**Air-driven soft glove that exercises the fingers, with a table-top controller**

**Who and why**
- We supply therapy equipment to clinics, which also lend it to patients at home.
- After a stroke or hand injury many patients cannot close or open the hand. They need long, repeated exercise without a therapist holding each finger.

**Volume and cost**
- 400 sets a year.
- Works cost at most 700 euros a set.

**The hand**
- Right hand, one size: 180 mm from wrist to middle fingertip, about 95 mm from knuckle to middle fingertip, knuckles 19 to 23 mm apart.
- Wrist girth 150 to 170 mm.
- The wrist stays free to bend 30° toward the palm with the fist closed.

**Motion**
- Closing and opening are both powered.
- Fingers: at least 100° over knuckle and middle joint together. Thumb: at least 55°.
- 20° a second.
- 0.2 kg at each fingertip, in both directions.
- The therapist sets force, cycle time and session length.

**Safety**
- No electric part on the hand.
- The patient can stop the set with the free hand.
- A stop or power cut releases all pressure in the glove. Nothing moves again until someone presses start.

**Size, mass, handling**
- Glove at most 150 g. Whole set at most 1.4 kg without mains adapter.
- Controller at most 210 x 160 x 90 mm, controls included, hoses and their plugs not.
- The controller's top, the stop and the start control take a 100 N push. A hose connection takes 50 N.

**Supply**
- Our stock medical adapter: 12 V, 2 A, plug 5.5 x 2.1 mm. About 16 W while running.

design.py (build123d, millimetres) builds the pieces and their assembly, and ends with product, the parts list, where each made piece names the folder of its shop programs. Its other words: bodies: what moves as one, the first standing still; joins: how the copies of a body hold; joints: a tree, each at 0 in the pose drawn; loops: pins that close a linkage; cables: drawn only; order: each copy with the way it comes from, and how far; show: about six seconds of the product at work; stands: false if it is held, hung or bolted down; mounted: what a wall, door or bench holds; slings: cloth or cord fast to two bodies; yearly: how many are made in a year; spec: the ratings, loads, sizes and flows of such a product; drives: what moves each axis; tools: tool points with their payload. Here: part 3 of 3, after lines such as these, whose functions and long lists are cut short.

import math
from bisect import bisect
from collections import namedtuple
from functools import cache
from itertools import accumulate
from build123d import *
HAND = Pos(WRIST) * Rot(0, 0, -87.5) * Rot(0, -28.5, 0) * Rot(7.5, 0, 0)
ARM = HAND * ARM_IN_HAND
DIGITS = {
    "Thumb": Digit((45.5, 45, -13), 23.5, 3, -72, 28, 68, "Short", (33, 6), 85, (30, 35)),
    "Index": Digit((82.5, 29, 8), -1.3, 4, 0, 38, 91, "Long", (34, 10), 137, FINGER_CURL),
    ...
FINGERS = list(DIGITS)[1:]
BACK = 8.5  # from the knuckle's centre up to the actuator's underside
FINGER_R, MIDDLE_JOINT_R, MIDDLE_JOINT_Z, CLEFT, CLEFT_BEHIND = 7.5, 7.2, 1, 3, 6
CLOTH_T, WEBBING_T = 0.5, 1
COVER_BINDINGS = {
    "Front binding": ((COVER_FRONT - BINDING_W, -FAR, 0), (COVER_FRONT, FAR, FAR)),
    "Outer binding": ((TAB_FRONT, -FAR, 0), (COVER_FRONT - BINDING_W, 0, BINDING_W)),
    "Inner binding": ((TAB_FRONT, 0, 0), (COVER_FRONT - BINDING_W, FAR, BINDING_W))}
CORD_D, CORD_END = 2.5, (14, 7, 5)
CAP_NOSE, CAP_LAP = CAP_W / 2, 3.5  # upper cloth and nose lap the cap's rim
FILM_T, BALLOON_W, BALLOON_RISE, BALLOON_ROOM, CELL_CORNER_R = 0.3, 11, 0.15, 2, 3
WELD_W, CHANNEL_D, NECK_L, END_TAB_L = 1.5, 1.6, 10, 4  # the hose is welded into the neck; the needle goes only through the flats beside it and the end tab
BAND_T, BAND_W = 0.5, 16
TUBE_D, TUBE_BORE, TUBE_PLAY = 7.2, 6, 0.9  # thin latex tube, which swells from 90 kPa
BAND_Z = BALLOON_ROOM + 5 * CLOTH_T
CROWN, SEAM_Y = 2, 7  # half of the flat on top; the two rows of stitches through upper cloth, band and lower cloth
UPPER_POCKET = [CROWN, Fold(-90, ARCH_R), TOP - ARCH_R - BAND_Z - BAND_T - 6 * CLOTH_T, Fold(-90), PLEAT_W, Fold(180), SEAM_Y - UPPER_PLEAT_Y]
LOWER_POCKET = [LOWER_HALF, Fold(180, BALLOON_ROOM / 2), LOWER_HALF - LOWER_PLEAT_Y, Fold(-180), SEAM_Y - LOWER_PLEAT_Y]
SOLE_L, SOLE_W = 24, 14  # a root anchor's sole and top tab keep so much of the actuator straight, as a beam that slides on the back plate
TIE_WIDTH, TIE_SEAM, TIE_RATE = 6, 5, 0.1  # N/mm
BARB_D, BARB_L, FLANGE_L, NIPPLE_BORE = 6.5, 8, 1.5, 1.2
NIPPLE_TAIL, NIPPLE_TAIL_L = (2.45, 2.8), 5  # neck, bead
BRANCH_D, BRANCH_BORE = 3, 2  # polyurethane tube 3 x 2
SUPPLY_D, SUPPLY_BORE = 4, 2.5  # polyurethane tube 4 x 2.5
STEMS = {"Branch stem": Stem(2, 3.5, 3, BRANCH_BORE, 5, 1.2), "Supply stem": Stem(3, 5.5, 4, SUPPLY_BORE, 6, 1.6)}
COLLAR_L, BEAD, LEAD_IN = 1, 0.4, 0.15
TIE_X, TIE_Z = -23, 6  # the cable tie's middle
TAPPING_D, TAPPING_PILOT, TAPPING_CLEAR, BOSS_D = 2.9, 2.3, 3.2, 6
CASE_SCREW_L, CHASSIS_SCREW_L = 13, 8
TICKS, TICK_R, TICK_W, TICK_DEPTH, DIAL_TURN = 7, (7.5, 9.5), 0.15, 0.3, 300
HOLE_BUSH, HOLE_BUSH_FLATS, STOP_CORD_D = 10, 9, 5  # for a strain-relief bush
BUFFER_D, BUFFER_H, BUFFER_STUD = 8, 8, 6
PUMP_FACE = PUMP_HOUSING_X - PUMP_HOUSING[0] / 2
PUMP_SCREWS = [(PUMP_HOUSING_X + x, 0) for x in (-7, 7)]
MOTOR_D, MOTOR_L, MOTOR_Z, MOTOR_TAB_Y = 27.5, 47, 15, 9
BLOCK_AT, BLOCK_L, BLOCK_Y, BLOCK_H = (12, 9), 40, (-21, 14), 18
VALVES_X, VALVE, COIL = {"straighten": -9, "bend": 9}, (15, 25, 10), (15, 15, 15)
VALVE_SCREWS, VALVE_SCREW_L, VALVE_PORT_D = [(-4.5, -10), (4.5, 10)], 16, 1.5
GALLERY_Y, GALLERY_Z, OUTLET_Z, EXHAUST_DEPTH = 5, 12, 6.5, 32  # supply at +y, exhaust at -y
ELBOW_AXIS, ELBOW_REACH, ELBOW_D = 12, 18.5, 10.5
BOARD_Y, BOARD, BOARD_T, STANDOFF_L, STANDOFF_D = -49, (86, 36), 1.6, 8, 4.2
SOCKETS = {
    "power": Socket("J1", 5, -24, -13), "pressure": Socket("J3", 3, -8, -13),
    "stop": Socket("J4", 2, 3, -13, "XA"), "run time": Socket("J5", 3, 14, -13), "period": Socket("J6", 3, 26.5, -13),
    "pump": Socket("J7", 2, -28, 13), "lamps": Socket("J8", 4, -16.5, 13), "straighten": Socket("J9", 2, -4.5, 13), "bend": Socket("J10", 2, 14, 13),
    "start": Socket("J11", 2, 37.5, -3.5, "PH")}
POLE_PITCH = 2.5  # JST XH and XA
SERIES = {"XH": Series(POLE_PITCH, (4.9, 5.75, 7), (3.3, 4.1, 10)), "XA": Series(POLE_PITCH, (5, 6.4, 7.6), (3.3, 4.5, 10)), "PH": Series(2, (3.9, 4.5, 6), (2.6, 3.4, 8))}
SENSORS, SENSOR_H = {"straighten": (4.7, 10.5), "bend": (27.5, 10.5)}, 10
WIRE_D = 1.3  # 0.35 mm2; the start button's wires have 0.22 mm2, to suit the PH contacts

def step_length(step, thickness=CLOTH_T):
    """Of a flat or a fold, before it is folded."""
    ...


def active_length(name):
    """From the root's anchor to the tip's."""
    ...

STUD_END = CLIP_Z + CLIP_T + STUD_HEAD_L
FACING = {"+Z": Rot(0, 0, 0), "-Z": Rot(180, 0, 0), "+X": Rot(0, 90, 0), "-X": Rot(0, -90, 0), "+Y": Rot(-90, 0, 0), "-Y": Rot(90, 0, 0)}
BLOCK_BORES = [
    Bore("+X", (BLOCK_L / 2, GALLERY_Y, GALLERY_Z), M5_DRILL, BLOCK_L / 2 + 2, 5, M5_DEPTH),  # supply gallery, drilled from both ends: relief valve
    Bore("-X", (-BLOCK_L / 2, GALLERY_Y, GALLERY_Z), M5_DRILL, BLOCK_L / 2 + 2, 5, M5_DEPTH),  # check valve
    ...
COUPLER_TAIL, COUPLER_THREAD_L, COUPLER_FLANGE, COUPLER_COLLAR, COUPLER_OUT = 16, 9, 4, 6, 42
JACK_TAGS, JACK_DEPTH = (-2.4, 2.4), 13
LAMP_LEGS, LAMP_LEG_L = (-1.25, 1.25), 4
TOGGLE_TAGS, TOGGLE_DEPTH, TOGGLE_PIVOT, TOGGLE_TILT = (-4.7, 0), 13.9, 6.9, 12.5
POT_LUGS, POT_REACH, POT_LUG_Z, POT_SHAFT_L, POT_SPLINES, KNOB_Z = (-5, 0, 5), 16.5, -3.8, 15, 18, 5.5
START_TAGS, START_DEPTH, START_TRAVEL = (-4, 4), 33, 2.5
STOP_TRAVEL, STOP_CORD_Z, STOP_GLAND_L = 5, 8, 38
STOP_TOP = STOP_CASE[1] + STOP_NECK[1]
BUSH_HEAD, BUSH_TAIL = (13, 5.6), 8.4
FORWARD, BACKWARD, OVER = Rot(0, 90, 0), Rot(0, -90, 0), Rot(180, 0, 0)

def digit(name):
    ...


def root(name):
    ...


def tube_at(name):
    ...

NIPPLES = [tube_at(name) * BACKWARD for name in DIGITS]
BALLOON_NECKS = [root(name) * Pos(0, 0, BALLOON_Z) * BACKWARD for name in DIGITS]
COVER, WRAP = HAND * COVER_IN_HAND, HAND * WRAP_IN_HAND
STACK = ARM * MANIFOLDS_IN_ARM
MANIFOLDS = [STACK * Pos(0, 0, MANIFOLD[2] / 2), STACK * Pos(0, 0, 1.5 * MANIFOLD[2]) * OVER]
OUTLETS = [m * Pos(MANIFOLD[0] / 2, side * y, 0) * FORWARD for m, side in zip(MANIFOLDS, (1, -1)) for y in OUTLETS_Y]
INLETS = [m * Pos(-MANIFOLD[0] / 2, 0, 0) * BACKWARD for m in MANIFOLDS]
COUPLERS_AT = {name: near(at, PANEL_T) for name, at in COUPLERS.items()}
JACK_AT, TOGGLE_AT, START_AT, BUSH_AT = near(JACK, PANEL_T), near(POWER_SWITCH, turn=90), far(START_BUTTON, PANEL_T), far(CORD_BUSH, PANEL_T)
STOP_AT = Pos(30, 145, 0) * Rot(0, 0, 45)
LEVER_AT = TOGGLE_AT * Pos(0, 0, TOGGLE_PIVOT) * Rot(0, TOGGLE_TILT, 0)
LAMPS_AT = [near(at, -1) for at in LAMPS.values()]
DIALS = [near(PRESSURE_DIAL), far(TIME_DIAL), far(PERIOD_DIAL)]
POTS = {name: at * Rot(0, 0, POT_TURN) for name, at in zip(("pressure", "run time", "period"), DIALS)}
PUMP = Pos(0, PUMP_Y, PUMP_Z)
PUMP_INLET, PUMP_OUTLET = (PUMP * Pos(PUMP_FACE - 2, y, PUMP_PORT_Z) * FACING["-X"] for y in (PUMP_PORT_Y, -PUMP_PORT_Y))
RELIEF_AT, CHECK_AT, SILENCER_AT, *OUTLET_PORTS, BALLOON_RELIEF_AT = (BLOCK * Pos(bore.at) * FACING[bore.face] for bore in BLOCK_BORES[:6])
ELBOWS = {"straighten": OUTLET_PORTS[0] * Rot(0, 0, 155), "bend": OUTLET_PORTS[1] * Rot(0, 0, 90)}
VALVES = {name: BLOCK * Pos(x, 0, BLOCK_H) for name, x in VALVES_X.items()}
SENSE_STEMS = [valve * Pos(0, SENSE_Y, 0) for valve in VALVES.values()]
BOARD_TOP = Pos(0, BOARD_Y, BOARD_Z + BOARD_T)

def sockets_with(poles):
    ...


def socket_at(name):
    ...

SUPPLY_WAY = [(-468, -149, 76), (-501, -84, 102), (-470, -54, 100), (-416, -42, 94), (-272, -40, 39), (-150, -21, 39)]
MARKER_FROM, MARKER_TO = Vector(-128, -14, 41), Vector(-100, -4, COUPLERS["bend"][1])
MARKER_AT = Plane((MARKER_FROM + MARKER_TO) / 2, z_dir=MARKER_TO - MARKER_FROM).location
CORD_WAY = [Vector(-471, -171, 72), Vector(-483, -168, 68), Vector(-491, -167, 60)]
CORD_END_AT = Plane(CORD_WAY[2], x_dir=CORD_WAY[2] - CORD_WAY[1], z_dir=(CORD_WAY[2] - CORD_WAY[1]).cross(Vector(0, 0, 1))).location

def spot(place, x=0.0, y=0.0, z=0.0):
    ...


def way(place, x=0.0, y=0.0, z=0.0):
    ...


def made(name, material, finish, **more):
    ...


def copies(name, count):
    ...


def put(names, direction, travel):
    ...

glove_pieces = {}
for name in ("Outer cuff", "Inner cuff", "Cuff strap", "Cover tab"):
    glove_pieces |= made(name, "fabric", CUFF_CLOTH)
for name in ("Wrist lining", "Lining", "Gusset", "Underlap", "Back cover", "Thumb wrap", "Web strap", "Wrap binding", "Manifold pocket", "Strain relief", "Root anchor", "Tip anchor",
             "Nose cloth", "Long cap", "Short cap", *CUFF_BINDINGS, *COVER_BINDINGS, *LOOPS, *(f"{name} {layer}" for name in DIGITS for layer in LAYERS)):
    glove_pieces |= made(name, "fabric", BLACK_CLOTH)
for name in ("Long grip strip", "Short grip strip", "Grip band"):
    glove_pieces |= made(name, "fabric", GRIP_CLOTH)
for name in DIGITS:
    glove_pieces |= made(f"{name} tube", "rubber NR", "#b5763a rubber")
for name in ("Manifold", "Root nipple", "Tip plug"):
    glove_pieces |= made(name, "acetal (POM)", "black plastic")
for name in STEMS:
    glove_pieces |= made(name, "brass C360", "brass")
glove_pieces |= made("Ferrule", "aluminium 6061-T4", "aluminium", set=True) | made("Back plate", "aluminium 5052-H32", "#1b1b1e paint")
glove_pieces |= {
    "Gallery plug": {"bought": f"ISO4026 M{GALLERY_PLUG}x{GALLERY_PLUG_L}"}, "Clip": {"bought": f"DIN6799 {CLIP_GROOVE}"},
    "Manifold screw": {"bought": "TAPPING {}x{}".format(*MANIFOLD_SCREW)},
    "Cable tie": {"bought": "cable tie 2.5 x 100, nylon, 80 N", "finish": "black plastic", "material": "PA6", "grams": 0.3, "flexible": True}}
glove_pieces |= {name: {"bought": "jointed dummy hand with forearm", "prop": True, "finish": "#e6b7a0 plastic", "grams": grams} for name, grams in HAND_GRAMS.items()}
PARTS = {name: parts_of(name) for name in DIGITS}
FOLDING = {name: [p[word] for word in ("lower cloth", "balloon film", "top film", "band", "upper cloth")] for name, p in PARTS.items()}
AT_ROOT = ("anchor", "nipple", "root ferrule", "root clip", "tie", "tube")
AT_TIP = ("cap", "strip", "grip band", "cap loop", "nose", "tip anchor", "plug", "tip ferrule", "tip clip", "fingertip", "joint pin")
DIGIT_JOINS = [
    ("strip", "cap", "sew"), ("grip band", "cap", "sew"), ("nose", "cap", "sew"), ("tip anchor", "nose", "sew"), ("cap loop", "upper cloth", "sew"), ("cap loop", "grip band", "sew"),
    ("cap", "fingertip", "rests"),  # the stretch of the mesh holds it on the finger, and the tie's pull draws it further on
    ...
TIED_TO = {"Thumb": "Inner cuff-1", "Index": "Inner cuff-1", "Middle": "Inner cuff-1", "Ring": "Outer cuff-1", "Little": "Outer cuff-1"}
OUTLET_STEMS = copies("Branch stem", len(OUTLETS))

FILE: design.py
glove_joins = [
    # The cuff's halves are sewn along the back of the wrist; underneath they part, and the strap closes them.
    *([f"{a}-1", f"{b}-1", "sew"] for a, b in (("Inner cuff", "Outer cuff"), ("Wrist lining", "Outer cuff"), ("Wrist lining", "Inner cuff"), ("Lining", "Outer cuff"),
                                               ("Lining", "Wrist lining"), ("Gusset", "Outer cuff"), ("Gusset", "Lining"), ("Cuff strap", "Outer cuff"),
                                               ("Underlap", "Outer cuff"), ("Cuff binding", "Outer cuff"), ("Gusset binding", "Gusset"),
                                               ("Thumb wrap", "Inner cuff"), ("Thumb wrap", "Wrist lining"), ("Thumb wrap", "Lining"), ("Web strap", "Thumb wrap"), ("Web strap", "Lining"),
                                               ("Wrap binding", "Thumb wrap"), ("Wrap binding", "Web strap"), ("Thumb loop", "Thumb wrap"),
                                               ("Manifold pocket", "Strain relief"), ("Strain relief", "Outer cuff"))),
    ["Cuff strap-1", "Inner cuff-1", "sew"], ["Thumb wrap-1", "Outer cuff-1", "sew"], ["Cover tab-1", "Outer cuff-1", "sew"], ["Cover tab-2", "Cuff strap-1", "sew"],  # hook and loop, which peels open
    *([f"{name}-1", "Back cover-1", "sew"] for name in COVER_BINDINGS),
    *([tab, "Back cover-1", "sew"] for tab in copies("Cover tab", 2)),
    *(["Back cover-1", PARTS[name]["knuckle loop"], "sew"] for name in ("Index", "Little")),
    # The plate is cemented on, and so are its loops, before all are stitched through its holes.
    *([cloth, "Back plate-1", "glue"] for cloth in ("Lining-1", "Wrist lining-1", "Outer cuff-1", *(PARTS[name][loop] for name in FINGERS for loop in ("knuckle loop", "root loop")))),
    *([PARTS[name]["tie"], panel, "sew"] for name, panel in TIED_TO.items()),
    *([p[a], p[b], how] for p in PARTS.values() for a, b, how in DIGIT_JOINS),
    ["Cable tie-1", "Strain relief-1", "tie"],
    *([f"Supply stem-{k}", f"Manifold-{k}", "press"] for k in (1, 2)),
    *([stem, f"Manifold-{k // len(DIGITS) + 1}", "press"] for k, stem in enumerate(OUTLET_STEMS)),
]

# The five drives share two valves, so they move together
glove_bodies, glove_joints, glove_loops, drives = {}, [], [], []
# A chamber: its pressure, N/mm2; its pocket; the rubber's shear modulus, N/mm2, mean diameter and wall; 1 if it lies over the band, -1 under it.
Chamber = namedtuple("Chamber", "pressure pocket modulus mean_d wall side")
BENDING = Chamber(0.2, UPPER_POCKET, 0.5, (TUBE_D + TUBE_BORE) / 2, (TUBE_D - TUBE_BORE) / 2, 1)
STRAIGHTENING = Chamber(0.12, LOWER_POCKET, 0.55, 2 * BALLOON_W / math.pi, FILM_T, -1)
CLOTH_PULL, SLIDING_LOSS = 20, 0.13  # N for a knit at twice its length; the share of the torque that friction in the loops takes from a moving digit
BAND_ARM = BACK + BAND_Z + BAND_T / 2  # over the joints
CURL_SPEED = 20  # degrees a second: with the rated load a fist takes 0.36 L of free air and 5.5 s, and opening 0.29 L and 4 s


def torque(chamber, name, curl):
    """In N m at each joint: the air's thrust less the pull of rubber and cloth, about the band; the tie hinders closing and helps opening."""
    radius = (sum(map(step_length, chamber.pocket)) + SEAM_Y) / math.pi
    bore, arm = 2 * radius - CLOTH_T, radius ** 2 * math.sin(SEAM_Y / radius) / SEAM_Y  # the band is an arc of the round pocket
    stretch = 1 + chamber.side * arm * math.radians(curl) / (DIGITS[name].tube - 2 * BARB_L)
    rubber = chamber.modulus * math.pi * chamber.mean_d * chamber.wall * (stretch - (chamber.mean_d / bore) ** 2 / stretch ** 3)
    thrust = chamber.pressure * math.pi / 4 * bore ** 2 - rubber - CLOTH_PULL * max(stretch - 1, 0)
    return (thrust * arm - chamber.side * TIE_RATE * BAND_ARM ** 2 * math.radians(curl)) / 1000


def rating(chamber, name):
    """Rated: moving, half curled. Peak: held straight."""
    return {"rated": round((1 - SLIDING_LOSS) * torque(chamber, name, sum(DIGITS[name].curl) / 2), 2), "peak": round(torque(chamber, name, 0), 2)}


def root_slide(name):
    """What the band's way over the joints grows by in a full curl."""
    return BAND_ARM * math.radians(sum(DIGITS[name].curl))


def curl_centre(name):
    """The point of the sliding root about which the cap turns from the straight digit to the curled one; in the digit's frame."""
    d, middle = DIGITS[name], Pos(DIGITS[name].first, 0, MIDDLE_JOINT_Z)
    start, end = middle.position, (Pos(-root_slide(name), 0, 0) * Rot(0, d.curl[0], 0) * middle).position
    return (start + end) / 2 + Vector(0, 1, 0).cross(end - start) / (2 * math.tan(math.radians(sum(d.curl) / 2)))


for name, d in DIGITS.items():
    p, at, low = PARTS[name], digit(name), name.lower()
    glove_bodies[f"{low} root"] = [*(p[word] for word in AT_ROOT), *FOLDING[name]]
    glove_bodies[f"{low} bone"] = [p["phalanx"]]
    glove_bodies[f"{low} tip"] = [p[word] for word in AT_TIP]
    across = way(at, y=1)
    glove_joints += [
        {"name": f"{low} slide", "type": "slide", "on": "frame", "moves": f"{low} root", "at": spot(root(name)), "axis": way(at, x=1), "range": [-1.5, math.ceil(root_slide(name))]},
        {"name": low, "type": "hinge", "on": f"{low} root", "moves": f"{low} tip", "at": spot(at, *curl_centre(name)), "axis": across, "range": [0, sum(d.curl)], "flexes": p["tube"]},
        {"name": f"{low} knuckle", "type": "hinge", "on": "frame", "moves": f"{low} bone", "at": spot(at), "axis": across, "range": [0, 110]}]
    glove_loops.append({"between": [f"{low} bone", f"{low} tip"], "at": spot(at, d.first, 0, MIDDLE_JOINT_Z), "axis": across})
    drives.append({"joint": low, "by": [p["tube"], p["plug"]], **rating(BENDING, name), "opening": rating(STRAIGHTENING, name), "speed": CURL_SPEED})


def digit_steps(name):
    """One actuator with its cap, sewn together on the bench; the pocket is sewn flat, and the tube is drawn into it."""
    p, at = PARTS[name], digit(name)
    up, down, ahead, behind = way(at, z=1), way(at, z=-1), way(at, x=1), way(at, x=-1)
    tube = [{"put": [p["tube"]]}, put(p["nipple"], behind, 15), put(p["plug"], ahead, 15), put(p["root ferrule"], behind, 20), put(p["tip ferrule"], ahead, 20)]
    layers = [
        {"put": [p["lower cloth"]]}, *(put(p[word], up, 10) for word in ("balloon film", "top film", "band")), put(p["upper cloth"], up, 30),
        put(f"@{name} muscle", behind, active_length(name) + 10), *(put(p[word], down, 20) for word in ("cap", "grip band", "strip")),
        put(p["anchor"], behind, SOLE_L + 5), put(p["tie"], down, 30), put(p["tip anchor"], ahead, 30), put([p["root clip"], p["tip clip"]], up, 15), put(p["nose"], up, 20), put(p["cap loop"], up, 25)]
    return [{"group": f"{name} muscle", "steps": tube}, {"group": f"{name} actuator", "steps": layers}]


def manifold_steps(k):
    at, stems = MANIFOLDS[k], OUTLET_STEMS[k * len(DIGITS):(k + 1) * len(DIGITS)]
    return {"group": f"manifold {k + 1}", "steps": [
        {"put": [f"Manifold-{k + 1}"]}, put(f"Gallery plug-{k + 1}", way(at, y=1), 10), put(f"Supply stem-{k + 1}", way(at, x=-1), 10), put(stems, way(at, x=1), 10)]}


glove_order = [
    *(step for name in DIGITS for step in digit_steps(name)), manifold_steps(0), manifold_steps(1),
    {"group": "distributor", "steps": [
        {"put": ["Strain relief-1"]}, put("@manifold 1", way(STACK, z=1), 20), put("@manifold 2", way(STACK, z=1), 20), put("Manifold pocket-1", way(STACK, x=-1), 40),
        put(copies("Manifold screw", 2), way(STACK, z=1), 15), {"put": ["Cable tie-1"], "in_place": "tied"}]},
    put("Outer cuff-1", [0, 0, 1], 50), put("Underlap-1", way(ARM, y=1), 40), put("Inner cuff-1", way(ARM, y=1), 30), put("Cuff strap-1", way(ARM, y=1, z=-0.5), 40),
    put("Wrist lining-1", way(ARM, y=1), 40), put("Lining-1", way(ARM, x=1), 30), put("Gusset-1", way(ARM, x=1, y=-1), 30),
    put("Cuff binding-1", way(ARM, z=-1), 20), put("Gusset binding-1", way(ARM, y=-1, z=-1), 20),
    put("Thumb wrap-1", way(WRAP, y=1), 50), put("Web strap-1", way(WRAP, x=1, y=0.5), 40), put("Wrap binding-1", way(WRAP, z=-1), 10),
    put("Back plate-1", way(HAND, z=1), 10), put("@distributor", way(STACK, z=1), 40),
    *(put(f"@{name} actuator", way(digit(name), z=1), 50) for name in DIGITS),
    *({"put": [loop], "in_place": "wound"} for loop in ("Thumb loop-1", *copies("Root loop", len(FINGERS)), *copies("Knuckle loop", len(FINGERS)))),
    put("Back cover-1", way(COVER, z=1), 40), put("Front binding-1", way(COVER, z=1), 20),
    *(put(part, way(COVER, y=side), 10) for part, side in (("Outer binding-1", -1), ("Inner binding-1", 1), ("Cover tab-1", -1), ("Cover tab-2", 1)))]
# In use the cuff is opened, the caps are pulled on one by one, and the strap is closed
hand_order = [{"put": ["Forearm-1", "Palm-1", *(p[word] for p in PARTS.values() for word in ("phalanx", "fingertip", "joint pin"))], "path": [way(HAND, -50, -25, -20), way(HAND, x=-250)]}]


# ---------------------------------------------------------------- the product: controller
def bought(name, finish, material, grams, *threads):
    return {"bought": name, "finish": finish, "material": material, "grams": grams, **({"threads": list(threads)} if threads else {})}


def thread(male, d, pitch, start, end):
    return {"male": male, "d": d, "pitch": pitch, "from": list(start), "to": list(end)}


def on_axis(male, d, pitch, start, end):
    return thread(male, d, pitch, (0, 0, start), (0, 0, end))


M5_STUD = on_axis(True, 5, 0.8, 0, -4)
COUPLERS_BOUGHT = {name: f"quick coupler, coding {coding}, bulkhead M8 x 0.75, with plug for 4 mm tube, 10 bar" for name, coding in (("Coupler", "A"), ("Keyed coupler", "B"))}
TOGGLE, POT = "miniature toggle switch with separate nut, M6, SPST, 3 A 30 V DC", "rotary potentiometer 16 mm, 10k linear, splined shaft 15, M7"
START = "green start button 16 mm, momentary, makes when pushed, 3 A"
STOP = "table-top emergency stop switch with cord, red mushroom 40 mm, latching, turned to release, breaks when pushed, 3 A"
case_pieces = {
    **made("Tub", "ABS V0", "#2a2b2f plastic"), **made("Lid", "ABS V0", "#2a2b2f plastic"), **made("Bumper", "rubber EPDM", "#2e3035 rubber"),
    **made("Connector panel", "aluminium 5052-H32", "#1b1b1e paint"), **made("Setting panel", "aluminium 5052-H32", "#1b1b1e paint"),
    **made("Chassis", "aluminium 5052-H32", "aluminium"), **made("Pump plate", "aluminium 5052-H32", "aluminium"),
    **made("Valve block", "aluminium 6061-T6", "aluminium"), **made("Board", "FR4", "green plastic"),
    "Case screw": {"bought": f"TAPPING {TAPPING_D}x{CASE_SCREW_L}"}, "Chassis screw": {"bought": f"TAPPING {TAPPING_D}x{CHASSIS_SCREW_L}"},
    "Short screw": {"bought": "ISO7045 M3x6"}, "Valve screw": {"bought": f"ISO7045 M3x{VALVE_SCREW_L}"},
    "Buffer nut": {"bought": "ISO10511 M3"}, "Jack nut": {"bought": "ISO4035 M8x1"}, "Standoff": {"bought": f"STANDOFF M3x{STANDOFF_L}"},
    "Jack": {"bought": "JACK 5.5x2.1"}, "Grip lamp": {"bought": "LED 5", "finish": "#d9741f plastic"}, "Open lamp": {"bought": "LED 5", "finish": "#1f7a4a plastic"},
    **{f"{name} socket": bought(unit, "nickel", "brass", 8, on_axis(True, 8, 0.75, 0, -COUPLER_THREAD_L)) for name, unit in COUPLERS_BOUGHT.items()},
    **{f"{name} collar": bought(unit, "#d9603a plastic", "acetal (POM)", 0.4) for name, unit in COUPLERS_BOUGHT.items()},
    **{f"{name} plug": bought(unit, "nickel", "brass", 18) for name, unit in COUPLERS_BOUGHT.items()},
    "Coupler nut": bought("thin panel nut M8x0.75, hexagon 10, 2 thick, brass", "nickel", "brass", 0.6, on_axis(False, 8, 0.75, 0, 2)),
    "Power switch": bought(TOGGLE, "nickel", "brass", 3, on_axis(True, 6, 0.75, 0.5, 9)), "Power switch lever": bought(TOGGLE, "chrome", "brass", 0.9),
    "Power switch nut": bought("thin panel nut M6x0.75, hexagon 8, 2 thick, brass", "nickel", "brass", 0.4, on_axis(False, 6, 0.75, 0, 2)),
    "Potentiometer": bought(POT, "zinc steel", "zinc steel", 6.5, on_axis(True, 7, 0.75, 1, 7)), "Potentiometer shaft": bought(POT, "aluminium", "aluminium", 1.2),
    "Potentiometer nut": bought("thin panel nut M7x0.75, hexagon 10, 2 thick, brass", "nickel", "brass", 0.8, on_axis(False, 7, 0.75, 0, 2)),
    "Knob": bought("control knob for shaft 6 mm knurled 18T, 13 x 15, black", "matt black plastic", "ABS", 1.7),
    "Start switch": bought(START, "stainless steel", "stainless steel 304", 13.7, on_axis(True, 16, 1, 0, -15)), "Start button": bought(START, "#1f7a4a paint", "stainless steel 304", 2.3),
    "Start switch nut": bought("thin panel nut M16x1, hexagon 18, 3 thick, brass", "nickel", "brass", 2.4, on_axis(False, 16, 1, 0, 3)),
    "Stop switch": bought(STOP, "#e3b512 plastic", "PC", 48), "Stop button": bought(STOP, "#c0281e plastic", "PC", 10),
    "Cord bush": bought("strain relief bush for 5 mm round cord, hole 10 with flats 9", "black plastic", "PA6", 0.95),
    "Pump": bought("diaphragm air pump 12 V 14 W, 6 L/min free, 2 L/min at 200 kPa", "zinc steel", "zinc steel", 215, *(thread(False, 3, 0.5, (x, y, 0), (x, y, 6)) for x, y in PUMP_SCREWS)),
    "Intake filter": bought("push-on intake filter for a 3 mm port", "white plastic", "PP", 1),
    "Rubber buffer": bought("rubber buffer mount 8 x 8 M3, two studs 6 mm", "black rubber", "zinc steel", 1.8, on_axis(True, 3, 0.5, 0, -BUFFER_STUD), on_axis(True, 3, 0.5, BUFFER_H, BUFFER_H + BUFFER_STUD)),
    "Solenoid valve": bought("3/2 solenoid valve 15 mm, normally shut, for a manifold, 12 V 1 W, 7 bar", "black plastic", "PBT-GF30", 24),
    "Check valve": bought("check valve M5, flow from the barb for 4 mm tube to the thread, 7 bar", "nickel", "brass", 4.5, M5_STUD),
    "Relief valve": bought("relief valve M5, set to 220 kPa", "brass", "brass", 5, M5_STUD),
    "Balloon relief valve": bought("relief valve M5, set to 130 kPa", "brass", "brass", 5, M5_STUD),
    "Silencer": bought("sintered silencer M5", "brass", "brass", 2.5, M5_STUD),
    "Elbow": bought("push-in elbow M5, 4 mm tube, swivelling, 10 bar", "black plastic", "brass", 5.2, M5_STUD),
    **{f"{word}-pole connector": bought(f"JST XH header with plug, {poles} poles, 3 A", "white plastic", "PA6", 0.2 * poles) for word, poles in (("Two", 2), ("Three", 3), ("Four", 4), ("Five", 5))},
    "XA connector": bought("JST XA header with latching plug, 2 poles, 3 A", "white plastic", "PA6", 0.5),
    "PH connector": bought("JST PH header with plug, 2 poles, 2 A", "white plastic", "PA6", 0.2),
    "Pressure sensor": bought("pressure sensor XGZP6859D, 0 to 300 kPa", "black plastic", "PBT-GF30", 0.4),
    "Marker sleeve": bought("marker sleeve for 4 mm tube", "white plastic", "PVC", 0.5),
    "Cord end": bought("cord end for 2.5 mm cord", "black plastic", "acetal (POM)", 0.5),
}
case_pieces["Valve block"]["threads"] = [
    thread(False, b.thread, {3: 0.5, 5: 0.8}[b.thread], b.at, spot(Pos(b.at) * FACING[b.face], z=-b.thread_depth)) for b in BLOCK_BORES if b.thread]

ON_BOARD = [*copies("Two-pole connector", len(sockets_with(2))), *copies("Three-pole connector", 3), "Four-pole connector-1", "Five-pole connector-1", "XA connector-1", "PH connector-1",
            *copies("Pressure sensor", 2)]
SENSE_COPIES = copies("Branch stem", len(OUTLETS) + len(SENSE_STEMS))[len(OUTLETS):]
case_joins = [
    *([bumper, "Tub-1", "snap"] for bumper in copies("Bumper", 2)),  # stretched on over tub and lid, with a bead in each
    *([standoff, "Chassis-1", "press"] for standoff in copies("Standoff", 4)),
    *([part, "Board-1", "solder"] for part in ON_BOARD),  # of a connector only the header is soldered, and its plug pulls out
    *([stem, "Valve block-1", "glue"] for stem in SENSE_COPIES),  # retaining compound, which seals
    *([screw, "Pump-1", "glue"] for screw in copies("Short screw", 2)),  # threadlocker
    *([f"Knob-{k}", f"Potentiometer shaft-{k}", "press"] for k in (1, 2, 3)),
    *([f"{name} collar-1", f"{name} socket-1", "press"] for name in COUPLERS_BOUGHT),  # pushed back, the collar frees the plug's latch
    ["Grip lamp-1", "Connector panel-1", "glue"], ["Open lamp-1", "Connector panel-1", "glue"], ["Intake filter-1", "Pump-1", "press"], ["Cord bush-1", "Setting panel-1", "snap"],
]

case_bodies = {"power lever": ["Power switch lever-1"], "start button": ["Start button-1"], "stop button": ["Stop button-1"]}
case_joints = [
    {"name": "power", "type": "hinge", "on": "frame", "moves": "power lever", "at": spot(TOGGLE_AT, z=TOGGLE_PIVOT), "axis": way(TOGGLE_AT, y=1), "range": [-2 * TOGGLE_TILT, 0]},
    {"name": "start", "type": "slide", "on": "frame", "moves": "start button", "at": spot(START_AT), "axis": way(START_AT, z=-1), "range": [0, START_TRAVEL]},
    {"name": "stop", "type": "slide", "on": "frame", "moves": "stop button", "at": spot(STOP_AT, z=STOP_TOP), "axis": way(STOP_AT, z=-1), "range": [0, STOP_TRAVEL]}]
for k, (name, at) in enumerate(zip(POTS, DIALS), 1):
    case_bodies[f"{name} dial"] = [f"Potentiometer shaft-{k}", f"Knob-{k}"]
    case_joints.append({"name": name, "type": "hinge", "on": "frame", "moves": f"{name} dial", "at": spot(at), "axis": way(at, z=-1), "range": [-DIAL_TURN / 2, DIAL_TURN / 2]})

UP, DOWN, LEFT, RIGHT, FRONT, REAR = [0, 0, 1], [0, 0, -1], [-1, 0, 0], [1, 0, 0], [0, -1, 0], [0, 1, 0]


def dial_steps(k, outside):
    inside = [-v for v in outside]
    return [put([f"Potentiometer-{k}", f"Potentiometer shaft-{k}"], inside, 25), put(f"Potentiometer nut-{k}", outside, 20), put(f"Knob-{k}", outside, 15)]


SHORT = copies("Short screw", 8)
# Hoses and plugs go on before the lid.
case_order = [
    {"group": "connector panel", "steps": [
        {"put": ["Connector panel-1"]}, *(put([f"{name} {part}-1" for part in ("socket", "collar", "plug")], LEFT, 25) for name in COUPLERS_BOUGHT), put("Jack-1", LEFT, 20),
        put(["Jack nut-1", *copies("Coupler nut", 2)], RIGHT, 20),
        {"put": ["Power switch-1", "Power switch lever-1"], "path": [way(TOGGLE_AT, z=-9.5), way(LEVER_AT, z=-15)]},
        {"put": ["Power switch nut-1"], "path": [way(TOGGLE_AT, z=7.5), way(LEVER_AT, z=15)]},
        put(["Grip lamp-1", "Open lamp-1"], RIGHT, 15), *dial_steps(1, LEFT)]},
    {"group": "setting panel", "steps": [
        {"put": ["Setting panel-1"]}, put(["Start switch-1", "Start button-1"], RIGHT, 40), put("Start switch nut-1", LEFT, 40), put("Cord bush-1", RIGHT, 15),
        *dial_steps(2, RIGHT), *dial_steps(3, RIGHT)]},
    {"group": "pump", "steps": [{"put": ["Pump-1"]}, put("Intake filter-1", LEFT, 12), put("Pump plate-1", DOWN, 10), put(SHORT[:2], DOWN, 10)]},
    {"group": "valves", "steps": [
        {"put": ["Valve block-1"]}, put(SENSE_COPIES, UP, 10), put(["Check valve-1", "Balloon relief valve-1"], LEFT, 10), put("Relief valve-1", RIGHT, 10), put("Silencer-1", RIGHT, 10),
        put(copies("Elbow", 2), FRONT, 10), put(copies("Solenoid valve", 2), UP, 10), put(copies("Valve screw", 4), UP, 35)]},
    {"group": "board", "steps": [{"put": ["Board-1"]}, put(ON_BOARD, UP, 10)]},
    {"group": "chassis", "steps": [
        {"put": ["Chassis-1"]}, put(copies("Standoff", 4), DOWN, 12), put(copies("Rubber buffer", 4), UP, 10), put(copies("Buffer nut", 4), DOWN, 10),
        put("@valves", UP, 20), put(SHORT[2:4], DOWN, 10), put("@pump", UP, 30), put(copies("Buffer nut", 8)[4:], UP, 10), put("@board", UP, 20), put(SHORT[4:], UP, 10)]},
    {"put": ["Tub-1"]}, put("@chassis", UP, 70), put(copies("Chassis screw", 4), UP, 60), put("@connector panel", UP, 60), put("@setting panel", UP, 60),
    put("Lid-1", UP, 25), put(copies("Case screw", 4), DOWN, 70), put("Bumper-1", FRONT, 30), put("Bumper-2", REAR, 30), put(["Stop switch-1", "Stop button-1"], UP, 20)]


# ---------------------------------------------------------------- the product: tubes and wires
def cable(d, finish, corners, radius=None, ends_on="frame"):
    """A tube or wire along straight runs between corners, which are rounded."""
    corners, radius = [Vector(corner) for corner in corners], radius or 3.4 * d
    ways = [(b - a).normalized() for a, b in zip(corners, corners[1:])]
    marks = [(corners[0], ways[0])]
    for corner, before, after in zip(corners[1:], ways, ways[1:]):
        half = math.radians(before.get_angle(after)) / 2
        reach = radius * math.tan(half)
        crown = corner + (after - before).normalized() * radius * (1 / math.cos(half) - 1)
        marks += [(corner - before * reach, before), (crown, (before + after).normalized()), (corner + after * reach, after)]
    marks.append((corners[-1], ways[-1]))
    bodies = ["frame"] * (len(marks) - 1) + [ends_on]
    return {"d": d, "finish": finish, "through": [[on, [round(v, 2) for v in at], [round(v, 3) for v in heading]] for on, (at, heading) in zip(bodies, marks)]}


def leaving(place, start, lead):
    """Two corners on a fitting's axis: where the tube begins, and where it may turn."""
    return [spot(place, z=start), spot(place, z=lead)]


def arriving(place, start, lead):
    return leaving(place, start, lead)[::-1]


def wires(socket, ends, level, lead=7, first=0, via=()):
    """One wire from each pole of a plug up to a level, over the points via, and square on to its terminal."""
    poles, series, runs = SOCKETS[socket].poles, SERIES[SOCKETS[socket].series], []
    for k, end in enumerate(ends):
        x, y, z = spot(socket_at(socket), series.pitch * (first + k - (poles - 1) / 2), 0, series.plug[2])
        rise = Vector(0, 0, 1.5 * k)
        colour = ("red", "black", "yellow")[k]
        runs.append(cable(WIRE_D, f"{colour} plastic", [(x, y, z), Vector(x, y, level) + rise, *(Vector(at) + rise for at in via), *arriving(end, 0, lead)]))
    return runs


def tags(place, xs, depth, y=0.0):
    return [place * Pos(x, y, -depth) * OVER for x in xs]


def branch(name, outlet, inlet, start, tail, bow):
    """From a manifold to an actuator, in a bow: so far straight on, round corners in the hand's frame, and so far straight in."""
    first, *corners, last = bow
    run = [*leaving(outlet, COLLAR_L, COLLAR_L + STEMS["Branch stem"].tail_l + first), *(spot(HAND, *corner) for corner in corners), *arriving(inlet, start, tail + last)]
    return cable(BRANCH_D, "black plastic", run, 3.05 * BRANCH_D, f"{name.lower()} root")


def supply(k, via):
    """Both tubes run together through the cable tie."""
    tied = [spot(STACK, TIE_X + x, 0, TIE_Z + (k - 0.5) * SUPPLY_D) for x in (3, -6)]
    pair = [Vector(at) + Vector(0, 0, (k - 0.5) * (SUPPLY_D + 0.1)) for at in SUPPLY_WAY]
    return cable(SUPPLY_D, "black plastic", [*leaving(INLETS[k], COLLAR_L, 8.5), *tied, *pair, *via], 3.5 * SUPPLY_D)

# A finger's hoses are cut 120 long for the balloon and 115 for the bending tube, the thumb's 105 and 100: they stay slack in a fist with the wrist bent toward the palm or aside
# The slack lies in open bows between cuff and cover: those of index and middle finger below, toward the little finger, and those of ring and little finger over them, toward the thumb
BALLOON_BOWS = [
    (20, (3, 23, 27), (-13, 32, 16), (-17, 33, 0), 11),
    (9, (-11, -22, 23), (11, -17, 25), (-2, 12, 22), 8),
    (8, (-18, -26, 24), (10, -33, 23), (4, -6, 31), (-8, 6, 29), 4),
    (4, (-8, -6, 39), (-15, 28, 46), (3, 31, 37), 9),
    (3, (-10, -9, 34), (-10, 21, 40), (8, 16, 48), (6, 1, 46), 10)]
TUBE_BOWS = [
    (5, (-10, 10, 32), (6, 20, 30), (-1, 32, 25), (-14, 37, 12), 14),
    (3, (-12, -3, 31), (-12, -24, 28), (11, -14, 33), (-6, 18, 37), 7),
    (3, (-14, -4, 30), (-19, -31, 34), (10, -29, 33), (-3, -8, 23), 13),
    (11, (-14, 7, 41), (-12, 31, 32), (11, 33, 38), (3, 7, 42), 10),
    (13, (-13, 0, 45), (-12, 21, 49), (10, 19, 51), 11)]
STOP_CORD_WAY = [(100, -24, STOP_CORD_D / 2), (215, 130, STOP_CORD_D / 2), (175, 160, STOP_CORD_D / 2), (105, 65, STOP_CORD_D / 2), (72, 92, STOP_CORD_D / 2),
                 (165, 220, STOP_CORD_D / 2), (130, 245, STOP_CORD_D / 2)]
CORD_STRIPPED = BUSH_AT * Pos(0, 0, -BUSH_TAIL - 2)
BY_THE_PANEL = 36  # wires run so far from the case's middle
# Air: filter, pump, check valve, supply gallery with its relief valve (220 kPa), then for each circuit a 3/2 valve, a coded coupler, a manifold and five branches.
# The sensors end a stroke at 200 kPa (bend) or 120 kPa (straighten), where a relief valve of its own opens at 130; a valve opens before the pump starts, and vents its circuit when it drops.
# Rails. 12 V: a medical adapter of 2 A at the jack (J1, poles 1 and 2), through the resetting fuse F1 (2 A) and the power switch (J1, poles 4 and 5); 1.35 A running, 1.8 A while the pump starts. A reversed supply trips F1 through D1.
# Drive, 12 V: the same through the stop (J4) and the relay K1, which the start button (J11) pulls in and which then holds itself, as long as U2 keeps Q5 on in its coil's return.
#   A stop, a power cut or a reset of U2 drops it and vents both circuits. So does U2 when the run time is over: it turns Q5 off until this rail has fallen, then on again.
#   Nothing moves until start is pressed anew; U2 reads the rail coming up, and begins each session by opening the hand.
#   Pump, 1.17 A: Q1, J7; U2 ramps it up, and R9 with Q4 hold it to 1.65 A. Straightening valve, 83 mA: Q2, J9. Bending valve, 83 mA: Q3, J10. Each lamp, 4 mA, beside its valve: J8.
# 5 V, 20 mA: regulator U1, for the microcontroller U2, the pressure sensors U3 and U4 and the dials (J3, J5, J6).
# The glove has no wire, brake or encoder: the check valve holds its pressure, and the sensors read it.
cables = [
    *(branch(name, outlet, neck, 2 - NECK_L, CLOTH_T, bow) for name, outlet, neck, bow in zip(DIGITS, OUTLETS, BALLOON_NECKS, BALLOON_BOWS)),
    *(branch(name, outlet, nipple, STUD_END, STUD_END + NIPPLE_TAIL_L, bow) for name, outlet, nipple, bow in zip(DIGITS, OUTLETS[len(DIGITS):], NIPPLES, TUBE_BOWS)),
    supply(0, arriving(COUPLERS_AT["straighten"], COUPLER_OUT - 8, COUPLER_OUT + 10)),
    supply(1, [MARKER_FROM, MARKER_TO, spot(COUPLERS_AT["bend"], z=COUPLER_OUT - 8)]),
    cable(STOP_CORD_D, "black rubber", [spot(CORD_STRIPPED), spot(BUSH_AT, z=15), *STOP_CORD_WAY, *(spot(STOP_AT, x, 0, STOP_CORD_Z) for x in (STOP_GLAND_L + 15, STOP_GLAND_L / 2))]),
    cable(CORD_D, "black fabric", [*CORD_WAY[:2], spot(CORD_END_AT, CORD_END[0] / 2)]),
    # air in the controller
    cable(SUPPLY_D, "clear", [*leaving(PUMP_OUTLET, 0, 22), (-41, BLOCK_AT[1] + GALLERY_Y + 4, 52), *arriving(CHECK_AT, 10, 32)]),
    cable(SUPPLY_D, "clear", [*leaving(ELBOWS["straighten"] * Pos(0, 0, ELBOW_AXIS) * FORWARD, 4, 29), spot(COUPLERS_AT["straighten"], z=-COUPLER_THREAD_L)]),
    cable(SUPPLY_D, "clear", [*leaving(ELBOWS["bend"] * Pos(0, 0, ELBOW_AXIS) * FORWARD, 4, 36), *arriving(COUPLERS_AT["bend"], -COUPLER_THREAD_L, -28)]),
    *(cable(BRANCH_D, "clear", [*leaving(stem, COLLAR_L, 17), *arriving(BOARD_TOP * Pos(*at, 0), SENSOR_H - 5, 27)]) for stem, at in zip(SENSE_STEMS, SENSORS.values())),
    # wires
    *wires("power", tags(JACK_AT, JACK_TAGS, JACK_DEPTH)[::-1], 50),
    *wires("power", tags(TOGGLE_AT, TOGGLE_TAGS, TOGGLE_DEPTH), 66, first=3, via=[(-20, 31, 69)]),
    *wires("pressure", tags(POTS["pressure"], POT_LUGS, -POT_LUG_Z, -POT_REACH), 44, 8),
    *wires("stop", tags(CORD_STRIPPED, (-0.8, 0.8), 0), 41, 6, via=[(22, -38, 40)]),
    *wires("start", tags(START_AT, START_TAGS, START_DEPTH), 39, via=[(8, -49, 45)]),
    *wires("run time", tags(POTS["run time"], POT_LUGS, -POT_LUG_Z, -POT_REACH), 44, via=[(BY_THE_PANEL, -36, 43)]),
    *wires("period", tags(POTS["period"], POT_LUGS, -POT_LUG_Z, -POT_REACH), 40, via=[(BY_THE_PANEL - 4, -36, 38), (BY_THE_PANEL - 1, 0, 42)]),
    *wires("pump", [PUMP * Pos(PUMP_FACE - MOTOR_L - 3.5, y, MOTOR_Z + 0.25) for y in (-MOTOR_TAB_Y, MOTOR_TAB_Y)], 45, via=[(-30, 0, 47), (-41.5, 29, 47)]),
    *wires("lamps", tags(LAMPS_AT[0], LAMP_LEGS, LAMP_LEG_L), 43, via=[(-20, 10, 44)]),
    *wires("lamps", tags(LAMPS_AT[1], LAMP_LEGS, LAMP_LEG_L), 37, 8, first=2, via=[(-15, 0, 39)]),
    *(wire for name, at in VALVES.items() for wire in wires(name, [at * Pos(x, 0, VALVE[2] + COIL[2] + 2) for x in (-POLE_PITCH / 2, POLE_PITCH / 2)], 64)),
]

PINCH = 36  # the thumb's pad comes to the side of the index finger
CLOSED = {name.lower(): PINCH if name == "Thumb" else sum(d.curl) for name, d in DIGITS.items()}
OPEN = dict.fromkeys(CLOSED, 0)
SET_GRAMS = 1050

product = {
    "name": "Pneumatic finger-training glove with controller",
    "yearly": 400,
    "pieces": case_pieces | glove_pieces,
    "bodies": {"frame": ["Tub-1"], **glove_bodies, **case_bodies},
    "joins": glove_joins + case_joins,
    "joints": glove_joints + case_joints,
    "loops": glove_loops,
    "slings": [*([cloth, f"{name.lower()} root", f"{name.lower()} tip"] for name in DIGITS for cloth in FOLDING[name]),
               *([PARTS[name]["tie"], "frame", f"{name.lower()} root"] for name in DIGITS)],
    "drives": drives,
    "tools": [{"on": PARTS[name]["cap"], "at": spot(digit(name), d.tip - CAP_NOSE), "payload_kg": 0.2} for name, d in DIGITS.items()],
    "cables": cables,
    "order": [*case_order, *glove_order, put("Marker sleeve-1", way(MARKER_AT, z=-1), 20), put("Cord end-1", way(CORD_END_AT, x=1), 10), *hand_order],
    "stands": False,  # the controller stands on its bumpers, and the wearer holds her own arm
    "mounted": ["Forearm-1"],
    "show": [{"light": True, "seconds": 0.3}, {"move": CLOSED, "seconds": 2.5}, {"move": CLOSED, "seconds": 0.7}, {"move": OPEN, "seconds": 2.5}],
    "spec": {
        "grams": SET_GRAMS, "volts": 12, "watts": 16,
        "loads": [
            *({"in": part, "bar": 2.2} for part in ("Valve block-1", "Manifold-2")),
            {"on": "Stop switch-1", "newtons": 100, "way": DOWN}, {"on": "Start switch-1", "newtons": 100, "way": LEFT},
            {"on": "Coupler socket-1", "newtons": 50, "way": RIGHT}, {"on": "Lid-1", "newtons": 100, "way": DOWN}],
        "flows": [{"of": "air", "bar": 2, "in": spot(tube_at(name), -5), "out": spot(tube_at(name), d.tube - 2 * BARB_L)} for name, d in DIGITS.items()],
    },
}
